**CF40 weld-on tube port, adjustable to any angle**

**Who needs it**
Builders of ultra-high-vacuum chambers weld these ports in, then bolt on valves, gauges and feedthroughs. The instrument often has to point a particular way, which is known only after welding.

**What it must fit**
- Chamber: 304L stainless, prepared for a DN40 tube end, 41 mm outside with a 1.5 mm wall.
- Any CF40 flange to ISO 3669: 70 mm outside, nominally 12.7 to 13 mm thick, six 6.7 mm holes on a 58.7 mm circle.
- Standard copper gasket, 48.15 mm across and 2 mm thick. It needs a 48.3 mm locating wall and a sealing edge on 41.9 mm, 0.6 to 0.7 mm below the mating face, with a 20 degree outer slope. Closing it takes about 40 kN.
- M6 x 35 socket-head bolts, 41 mm long with the head, put in from the chamber side after the port is welded in.

**Targets**
- Bolt holes turn to any angle by hand with the bolts out, and stay there once tightened.
- Mating face to weld end: 65 mm at most.
- Clear way through: 34 mm or more, for probes.
- Carries an 8 kg instrument whose centre of mass is 100 mm in front of the mating face.
- Works at 1e-10 mbar. Helium leak below 1e-9 mbar l/s, tested on every port.
- A leaking gasket can be found with helium without undoing the joint.
- Survives cooling with liquid nitrogen (-196 °C) and baking at 400 °C.

**Business**
- 2,000 a year, in lots of a few hundred.
- Factory cost: €35 or less.

---

**What the joint asks for**

The largest load is the gasket's, not the instrument's. Closing the copper takes 40 kN. Spread round the 41.9 mm sealing edge, that is 40,000 / (π × 41.9) = 304 N on each millimetre. Whatever carries the bolts has to pass this force to the sealing edge.

The instrument adds little. I take 100 N, which covers 8 kg with some margin, acting 100 mm in front of the face. The atmosphere adds 0.1 MPa from outside.

The vacuum and the bake rule out rubber, plastic and grease. Everything stays bare austenitic stainless, which welds to the chamber and stays tough in liquid nitrogen.

**Letting the holes turn without moving the seal**

A fixed flange offers only 60 degree steps from wherever it was welded. The bolt holes therefore go in a loose ring, and the sealing edge on a separate insert fixed to the tube. The ring sees only room air, so its sliding fit needs no seal.

A spring wire could keep the ring on the insert. A 1 mm wire would take more than a third of the insert's 2.6 mm centring band, and would cut into a ring wall only 1.85 mm thick beside the bolt holes. It also adds a piece and two grooves. I leave it out. Once the port is welded in, the chamber wall keeps the ring on.

**Tube and insert: one piece or two**

One turned piece would save a weld and a possible leak. It would also mean cutting about 25 cm³, or 0.2 kg, of costly steel from around the tube: π/4 × (48.2² − 41²) × 50.4 mm. A stock tube welded to a small insert avoids that, and the cost aim decides for it.

The weld runs round the inside of the bore only. A bead outside would sit where the ring passes with 0.5 mm to spare, and would leave the socket's crevice open to the vacuum. Welded inside, the crevice opens to air. The seam lies 5 mm behind the mating face, within easy reach of a torch.

**Sharing out 12.7 mm of thickness**

The ring is 12.7 mm thick, the thin end of the permitted range. Its front is a 48.3 mm recess, 7.6 mm deep, which centres both gasket and insert. Behind that, an inward rib 5.1 mm thick bears on the insert's back.

The rib works as a short cantilever. The load acts 1.9 mm inside the recess wall, so bending is 40,000 / (π × 48.3) × 1.9 × 6 / 5.1² = 116 MPa, against about 200 MPa yield for 304L. A 3.8 mm rib would reach 208 MPa and yield. The contact land is 1.9 mm wide and sees 40,000 / (π × 44.5 × 1.9) = 151 MPa.

The land lies slightly outside the line where the edge bites, which twists the insert. I estimate a peak hoop stress near 240 MPa, still to be tested. That is too much for 304L, so the insert is 316LN, which yields at about 280 MPa. At room temperature only this piece, about 30 g, needs the dearer steel.

**The sealing edge**

The tip lies 0.65 mm below the face and the clamped gasket stands 1 mm into the recess, so the edge bites 0.35 mm. The 20 degree flank pushes copper outward against the recess wall. The mating faces meet before the two tips can touch.

Tip height depends on two pieces. The ring's seat depth and the insert's height are each held to ±0.025 mm, which together keep the tip 0.6 to 0.7 mm down.

Two radial slots cross the ring's mating face, each midway between two holes. They are 2 mm wide and 1.5 mm deep, so 0.5 mm of their depth opens behind the clamped gasket and lets helium in.

**A ring that goes home without jamming**

The insert is 48.2 mm across, with 0.08 to 0.16 mm of play in the recess. Left cylindrical to its back, it would measure 48.55 mm across the diagonal, and a cocked ring could wedge. A cone 3.2 mm long shortens the cylinder to a 2.6 mm band, whose diagonal is at most 48.29 mm.

The cone takes 0.9 mm off each side. On a level tube the ring, held square, hangs 0.5 mm low, and the cone's small end still passes into the recess.

**Length and bolt room**

The bolts need 41 mm behind the ring. With an overall length of 58 mm there are 45.3 mm, leaving 4.3 mm for handling. The bolt heads, 10 mm across, clear the tube by 3.85 mm.

**Making 2,000 a year**

Lots of a few hundred suit bar work and don't repay dies. Castings or forgings would still need their locating and sealing faces turned.

- **Ring:** turned from 304L hollow bar, with mating face, recess and seat cut in one chucking so that they run true. Holes and slots follow on a mill. The recess corner has a 0.3 mm radius for the tool, which the insert's cone clears. There is also a shallow vee groove round the rim.
- **Insert:** turned from 316LN hollow bar, socket side first. It is then gripped on its band and the sealing edge is cut last, so that nothing marks it.
- **Tube:** sawn from bright-annealed 304L tube, 41 x 1.5 mm, and faced at both ends. Stock diameter can stray by 0.2 mm, so the socket end is skimmed to 40.7 mm for a 40.8 mm socket.

No finished parts are bought. The user supplies gasket, bolts and nuts.

**Order of assembly**

1. Degrease the pieces and inspect the sealing edge.
2. Seat the tube in the insert, shield the edge and tack.
3. TIG weld all round inside without filler, with a copper chill gripping the insert.
4. Gauge the edge height and the band's diameter again, leak-test and clean.
5. Slide the ring over the tube's free end, recess first, until the rib seats. Cap and bag.

**Check against the brief**

- **Interfaces:** met. 70 mm outside, 12.7 mm thick, six 6.7 mm holes on 58.7 mm, 41 x 1.5 mm weld end. Tip height is 0.6 to 0.7 mm as machined; whether welding moves it is to be tested on every port.
- **Any angle by hand:** met as machined; the ring turns through 360 degrees with at least 0.08 mm of play. Welding could close that play, so it is to be tested on every port. How easily the ring seats from a badly cocked start is to be tested.
- **Angle holds when tight:** to be tested; it relies on friction under the clamped rib.
- **Length:** met, 58 mm.
- **Bolt room:** met, 45.3 mm for a 41 mm bolt.
- **Clear way:** met. The bore is 38 mm throughout, and 36 mm would remain if the weld bead stood 1 mm proud all round.
- **8 kg instrument:** met. At the chamber end the tube sees 100 N × 158 mm / 1,773 mm³ = 8.9 MPa. The inner weld sees about the same even if it fuses only 1 mm deep. The most loaded bolt gains 4 × 100 N × 100 mm / (6 × 58.7 mm) = 114 N, against about 6,700 N of clamping.
- **1e-10 mbar and leak rate:** to be tested, on every port.
- **Helium search:** met, through two 2 x 0.5 mm openings behind the gasket.
- **-196 to 400 °C:** the steels suit the cold. The bake isn't shown: at 400 °C 304L yields at about 90 MPa and 316LN at about 135 MPa, under the 116 MPa in the rib and the 240 MPa estimated in the insert at full clamp. Sealing after a bake is also to be tested.
- **€35:** not costed; steel, turning, welding and leak test have to be priced before release. Stock tube, a small 316LN insert, no dies and no retaining wire serve it.

Weak spots still open:

- The bolts pull 7.1 mm outside the land, so the ring dishes slightly and probably takes a small local set at the hole edges on first tightening. The stress there is still to be calculated; if the set spreads, the ring needs a stronger steel.
- Hot steel yields sooner, so a full bake can relax the clamp. The bolts need checking afterwards. Unless a sum of the clamp left shows that the joint still seals, the ring must change to 316LN and the insert needs a heavier section.
- Until the port is welded in, the ring can slide off the tube. The cap on the free end must be wider than the 42 mm rib bore to hold it; no cap is in the model yet.
- A 12 mm washer would overhang the rim by 0.35 mm, so washers must be narrow.

design.py (build123d, millimetres) builds the pieces and their assembly, and ends with product, the parts list, where each made piece names the folder of its shop programs. Its other words: bodies: what moves as one, the first standing still; joins: how the copies of a body hold; joints: a tree, each at 0 in the pose drawn; stops: copies that meet at the end of a range; order: each copy with the way it comes from, and how far; show: about six seconds of the product at work; stands: false if it is held, hung or bolted down; mounted: what a wall, door or bench holds; comes_out: pulls right out; part_of: the larger machine; carries: the load of its use; yearly: how many are made in a year; spec: the ratings, loads, sizes and flows of such a product; tolerances: datums, sizes and fits that matter, by piece.

FILE: design.py
"""CF40 tubulated flange: a tube welded to a knife-edge insert, under a bolt ring that turns."""
from math import radians, tan

from build123d import *


# Heights (_Z) count from the mating face.
LENGTH = 58
EDGE_BREAK = 0.3
INSERT_PLAY = 0.1  # on diameter; centres the knife edge in the gasket wall
SOCKET_PLAY = 0.1  # on diameter; lines up the two bores for the weld

# Bolt ring: outside, holes and gasket wall to CF40, ISO 3669
RING_D = 70
RING_T = 12.7
BOLTS = 6
BOLT_CIRCLE = 58.7
BOLT_HOLE = 6.7  # clears M6
RING_ANGLE = 98.5
RIB_BORE = 42
RIB_CHAMFER = 1  # on the back, round the tube
RIM_CHAMFER = 0.5
GROOVE_Z = RING_T / 2
GROOVE_W = 1.2  # a 90 degree vee round the rim
GROOVE_ROOT = 0.3
RECESS_D = 48.3  # centres gasket and insert
RECESS_BREAK = 0.1  # small, to leave a straight wall round a new gasket
SEAT_Z = 7.6  # the rib bears on the insert here
SEAT_FILLET = 0.3  # cleared by the insert's cone
SEAT_BREAK = 0.3  # leads the rib over the tube's end
SLOT_W = 2  # two leak-test slots, each midway between two holes
SLOT_DEPTH = 1.5  # opens behind the clamped gasket, which stands 1 into the recess

# Tube: DN40 to EN 10357
TUBE_D = 41
TUBE_WALL = 1.5
TUBE_CHAMFER = 0.2
BORE = TUBE_D - 2 * TUBE_WALL
SOCKET_Z = 5  # the tube bottoms in the insert here
TUBE_L = LENGTH - SOCKET_Z
SPIGOT_D = 40.7  # the socket end is skimmed to size, as stock tube strays by 0.2
SPIGOT_L = 3
SPIGOT_RAMP = 0.5  # runs out to the stock size

# Insert: knife edge to CF40, ISO 3669
KNIFE_D = 41.9
KNIFE_Z = 0.65
KNIFE_LAND = 0.1  # left as turned, never deburred
AIR_FLANK = 20  # degrees to the face
VACUUM_FLANK = 70
FLOOR_Z = 1.2
INSERT_FILLET = 0.2  # at the foot of the knife edge and in the socket
INSERT_D = RECESS_D - INSERT_PLAY
# A cone leads the ring on. The diagonal of the band it leaves is under RECESS_D, so a cocked ring can't wedge.
CONE_L = 3.2
CONE_W = 0.9  # a side; picks up a ring that hangs on a level tube
BAND_Z = SEAT_Z - CONE_L
BACK_D = INSERT_D - 2 * CONE_W
SOCKET_D = SPIGOT_D + SOCKET_PLAY
LAND_OUT_R = (KNIFE_D + KNIFE_LAND) / 2
LAND_IN_R = (KNIFE_D - KNIFE_LAND) / 2
FLANK_Z = KNIFE_Z + (INSERT_D / 2 - LAND_OUT_R) * tan(radians(AIR_FLANK))
FLOOR_R = LAND_IN_R - (FLOOR_Z - KNIFE_Z) / tan(radians(VACUUM_FLANK))

STEEL = "stainless steel 304L"
KNIFE_STEEL = "stainless steel 316LN"  # keeps its edge through a bake
COLD_C, BAKE_C = -200, 450


def corners(section, *places):
    """The corners of a half section at the given (radius, height)."""
    return [section.vertices().sort_by_distance((r, z, 0))[0] for r, z in places]


def make_bolt_ring():
    rim, recess, rib, vee = RING_D / 2, RECESS_D / 2, RIB_BORE / 2, GROOVE_W / 2
    with BuildPart() as ring:
        with BuildSketch(Plane.XZ) as section:
            Polygon((recess, 0), (rim, 0),
                    (rim, GROOVE_Z - vee), (rim - vee, GROOVE_Z), (rim, GROOVE_Z + vee),
                    (rim, RING_T), (rib, RING_T), (rib, SEAT_Z), (recess, SEAT_Z), align=None)
            chamfer(corners(section, (rim, 0), (rim, RING_T)), RIM_CHAMFER)
            chamfer(corners(section, (rib, RING_T)), RIB_CHAMFER)
            chamfer(corners(section, (recess, 0)), RECESS_BREAK)
            chamfer(corners(section, (rib, SEAT_Z)), SEAT_BREAK)
            fillet(corners(section, (rim - vee, GROOVE_Z)), GROOVE_ROOT)
            fillet(corners(section, (recess, SEAT_Z)), SEAT_FILLET)
        revolve(axis=Axis.Z)
        with PolarLocations(BOLT_CIRCLE / 2, BOLTS):
            Hole(BOLT_HOLE / 2)
        chamfer(ring.edges(Select.LAST).filter_by(GeomType.CIRCLE), EDGE_BREAK)
        with BuildSketch():
            Rectangle(SLOT_W, RING_D)
        extrude(amount=SLOT_DEPTH, mode=Mode.SUBTRACT)
    return ring.part


def make_insert():
    outside, socket, bore = INSERT_D / 2, SOCKET_D / 2, BORE / 2
    with BuildPart() as insert:
        with BuildSketch(Plane.XZ) as section:
            Polygon((bore, FLOOR_Z), (FLOOR_R, FLOOR_Z), (LAND_IN_R, KNIFE_Z), (LAND_OUT_R, KNIFE_Z),
                    (outside, FLANK_Z), (outside, BAND_Z), (BACK_D / 2, SEAT_Z),
                    (socket, SEAT_Z), (socket, SOCKET_Z), (bore, SOCKET_Z), align=None)
            chamfer(corners(section, (socket, SEAT_Z)), EDGE_BREAK)
            fillet(corners(section, (FLOOR_R, FLOOR_Z), (socket, SOCKET_Z)), INSERT_FILLET)
        revolve(axis=Axis.Z)
    return insert.part


def make_tube():
    outside, spigot, bore = TUBE_D / 2, SPIGOT_D / 2, BORE / 2
    with BuildPart() as tube:
        with BuildSketch(Plane.XZ) as section:
            Polygon((bore, 0), (spigot, 0), (spigot, SPIGOT_L), (outside, SPIGOT_L + SPIGOT_RAMP),
                    (outside, TUBE_L), (bore, TUBE_L), align=None)
            # The bore's edge at the socket end stays square for the weld.
            chamfer(corners(section, (spigot, 0), (outside, TUBE_L), (bore, TUBE_L)), TUBE_CHAMFER)
        revolve(axis=Axis.Z)
    return tube.part


if __name__ == "__main__":
    assembly = Compound(children=[
        Location((0, 0, 0)) * make_insert(),  # Knife-edge insert-1
        Location((0, 0, SOCKET_Z)) * make_tube(),  # Tube-1
        Location((0, 0, 0), (0, 0, RING_ANGLE)) * make_bolt_ring(),  # Bolt ring-1
    ])

product = {
    "name": "CF40 tubulated vacuum flange, rotatable",
    "yearly": 2000,
    "pieces": {
        "Knife-edge insert": {"folder": "insert", "material": KNIFE_STEEL, "finish": "stainless steel"},
        "Tube": {"folder": "tube", "material": STEEL, "finish": "stainless steel"},
        "Bolt ring": {"folder": "bolt_ring", "material": STEEL, "finish": "stainless steel"},
    },
    "bodies": {"port": ["Tube-1", "Knife-edge insert-1"], "ring": ["Bolt ring-1"]},
    # TIG without filler, all round inside the bore only, so that the socket traps no gas.
    # A copper chill grips the insert, and the knife edge's height is gauged again after welding.
    # The bead fuses two square edges; both pieces are drawn as before welding
    "joins": [["Tube-1", "Knife-edge insert-1", "weld"]],
    # The ring turns all round. The user's six M6 bolts set it, clamping rib, insert and copper gasket.
    # It slides off as delivered; once the tube is welded in, the chamber's wall stops it
    "joints": [{"name": "ring", "type": "turn-slide", "on": "port", "moves": "ring",
                "at": [0, 0, SEAT_Z], "axis": [0, 0, 1], "range": [0, LENGTH], "comes_out": True}],
    "stops": [{"joint": "ring.slide", "at": 0, "between": ["Bolt ring-1", "Knife-edge insert-1"]}],
    "order": [
        {"put": ["Knife-edge insert-1"]},
        {"put": ["Tube-1"], "from": [0, 0, 1], "travel": 10},
        {"put": ["Bolt ring-1"], "from": [0, 0, 1], "travel": LENGTH + 5},
    ],
    "show": [
        {"move": {"ring.slide": 32}, "seconds": 1.5},
        {"move": {"ring.turn": 150}, "seconds": 1.5},
        {"move": {"ring.slide": 0}, "seconds": 1.5},
        {"move": {"ring.turn": 360}, "seconds": 1.5},
    ],
    # In service the tube's free end is welded into the chamber.
    "part_of": "vacuum chamber",
    "stands": False,
    "mounted": ["Tube-1"],
    # The bolts' 40 kN returns through the gasket, not through the tube, and is left out here
    "carries": [{"on": ["Bolt ring-1"], "newtons": 100}],
    # Seat depth and insert height together keep the knife tip 0.6 to 0.7 under the mating face.
    "tolerances": {
        "Bolt ring": {
            "general": "ISO 2768-mK",
            "datums": [[RECESS_D / 2 + 1, 0, 0], [RECESS_D / 2, 0, SEAT_Z / 2]],
            "features": [{"at": [RECESS_D / 2, 0, SEAT_Z / 2], "size": "H8", "ra": 0.8},
                         {"at": [(RECESS_D + RIB_BORE) / 4, 0, SEAT_Z], "place": 0.025},
                         {"at": [BOLT_CIRCLE / 2, 0, RING_T / 2], "size": "H12", "position": 0.2}]},
        "Knife-edge insert": {
            # The copper seals on the air flank, so its finish is traced there.
            "general": "ISO 2768-fH, knife flanks Ra 0.8, tip not deburred",
            "datums": [[(BACK_D + SOCKET_D) / 4, 0, SEAT_Z], [INSERT_D / 2, 0, (FLANK_Z + BAND_Z) / 2]],
            "features": [{"at": [INSERT_D / 2, 0, (FLANK_Z + BAND_Z) / 2], "size": "js8", "ra": 0.8},
                         {"at": [SOCKET_D / 2, 0, (SOCKET_Z + SEAT_Z) / 2], "size": "JS9"},
                         {"at": [KNIFE_D / 2, 0, KNIFE_Z], "place": 0.025, "ra": 0.8}]},
        "Tube": {
            "general": "ISO 2768-mK",
            "datums": [[(SPIGOT_D + BORE) / 4, 0, 0], [SPIGOT_D / 2, 0, SPIGOT_L / 2]],
            "features": [{"at": [SPIGOT_D / 2, 0, SPIGOT_L / 2], "size": "js9"}]},
    },
    "spec": {
        "size": [RING_D, RING_D, LENGTH],
        "grams": 300,
        # The CF40 face is the ring and the insert together
        "mates": [["Bolt ring-1", "CF40 flange", [0, 0, 0], [0, 0, -1]],
                  ["Tube-1", f"weld end {TUBE_D}", [0, 0, LENGTH], [0, 0, 1]]],
        "vacuum": ["Tube-1", "Knife-edge insert-1"],
        # The bore is evacuated: each "bar" is the atmosphere pressing from outside
        "flows": [{"of": "vacuum", "bar": 1, "in": [0, 0, LENGTH - 1], "out": [0, 0, FLOOR_Z + 1], "bore": 36}],
        "mbar": 1e-11,
        "bar": 1,
        "bake_c": BAKE_C,
        "range_c": [COLD_C, BAKE_C],
        "celsius": [COLD_C, BAKE_C],
    },
}
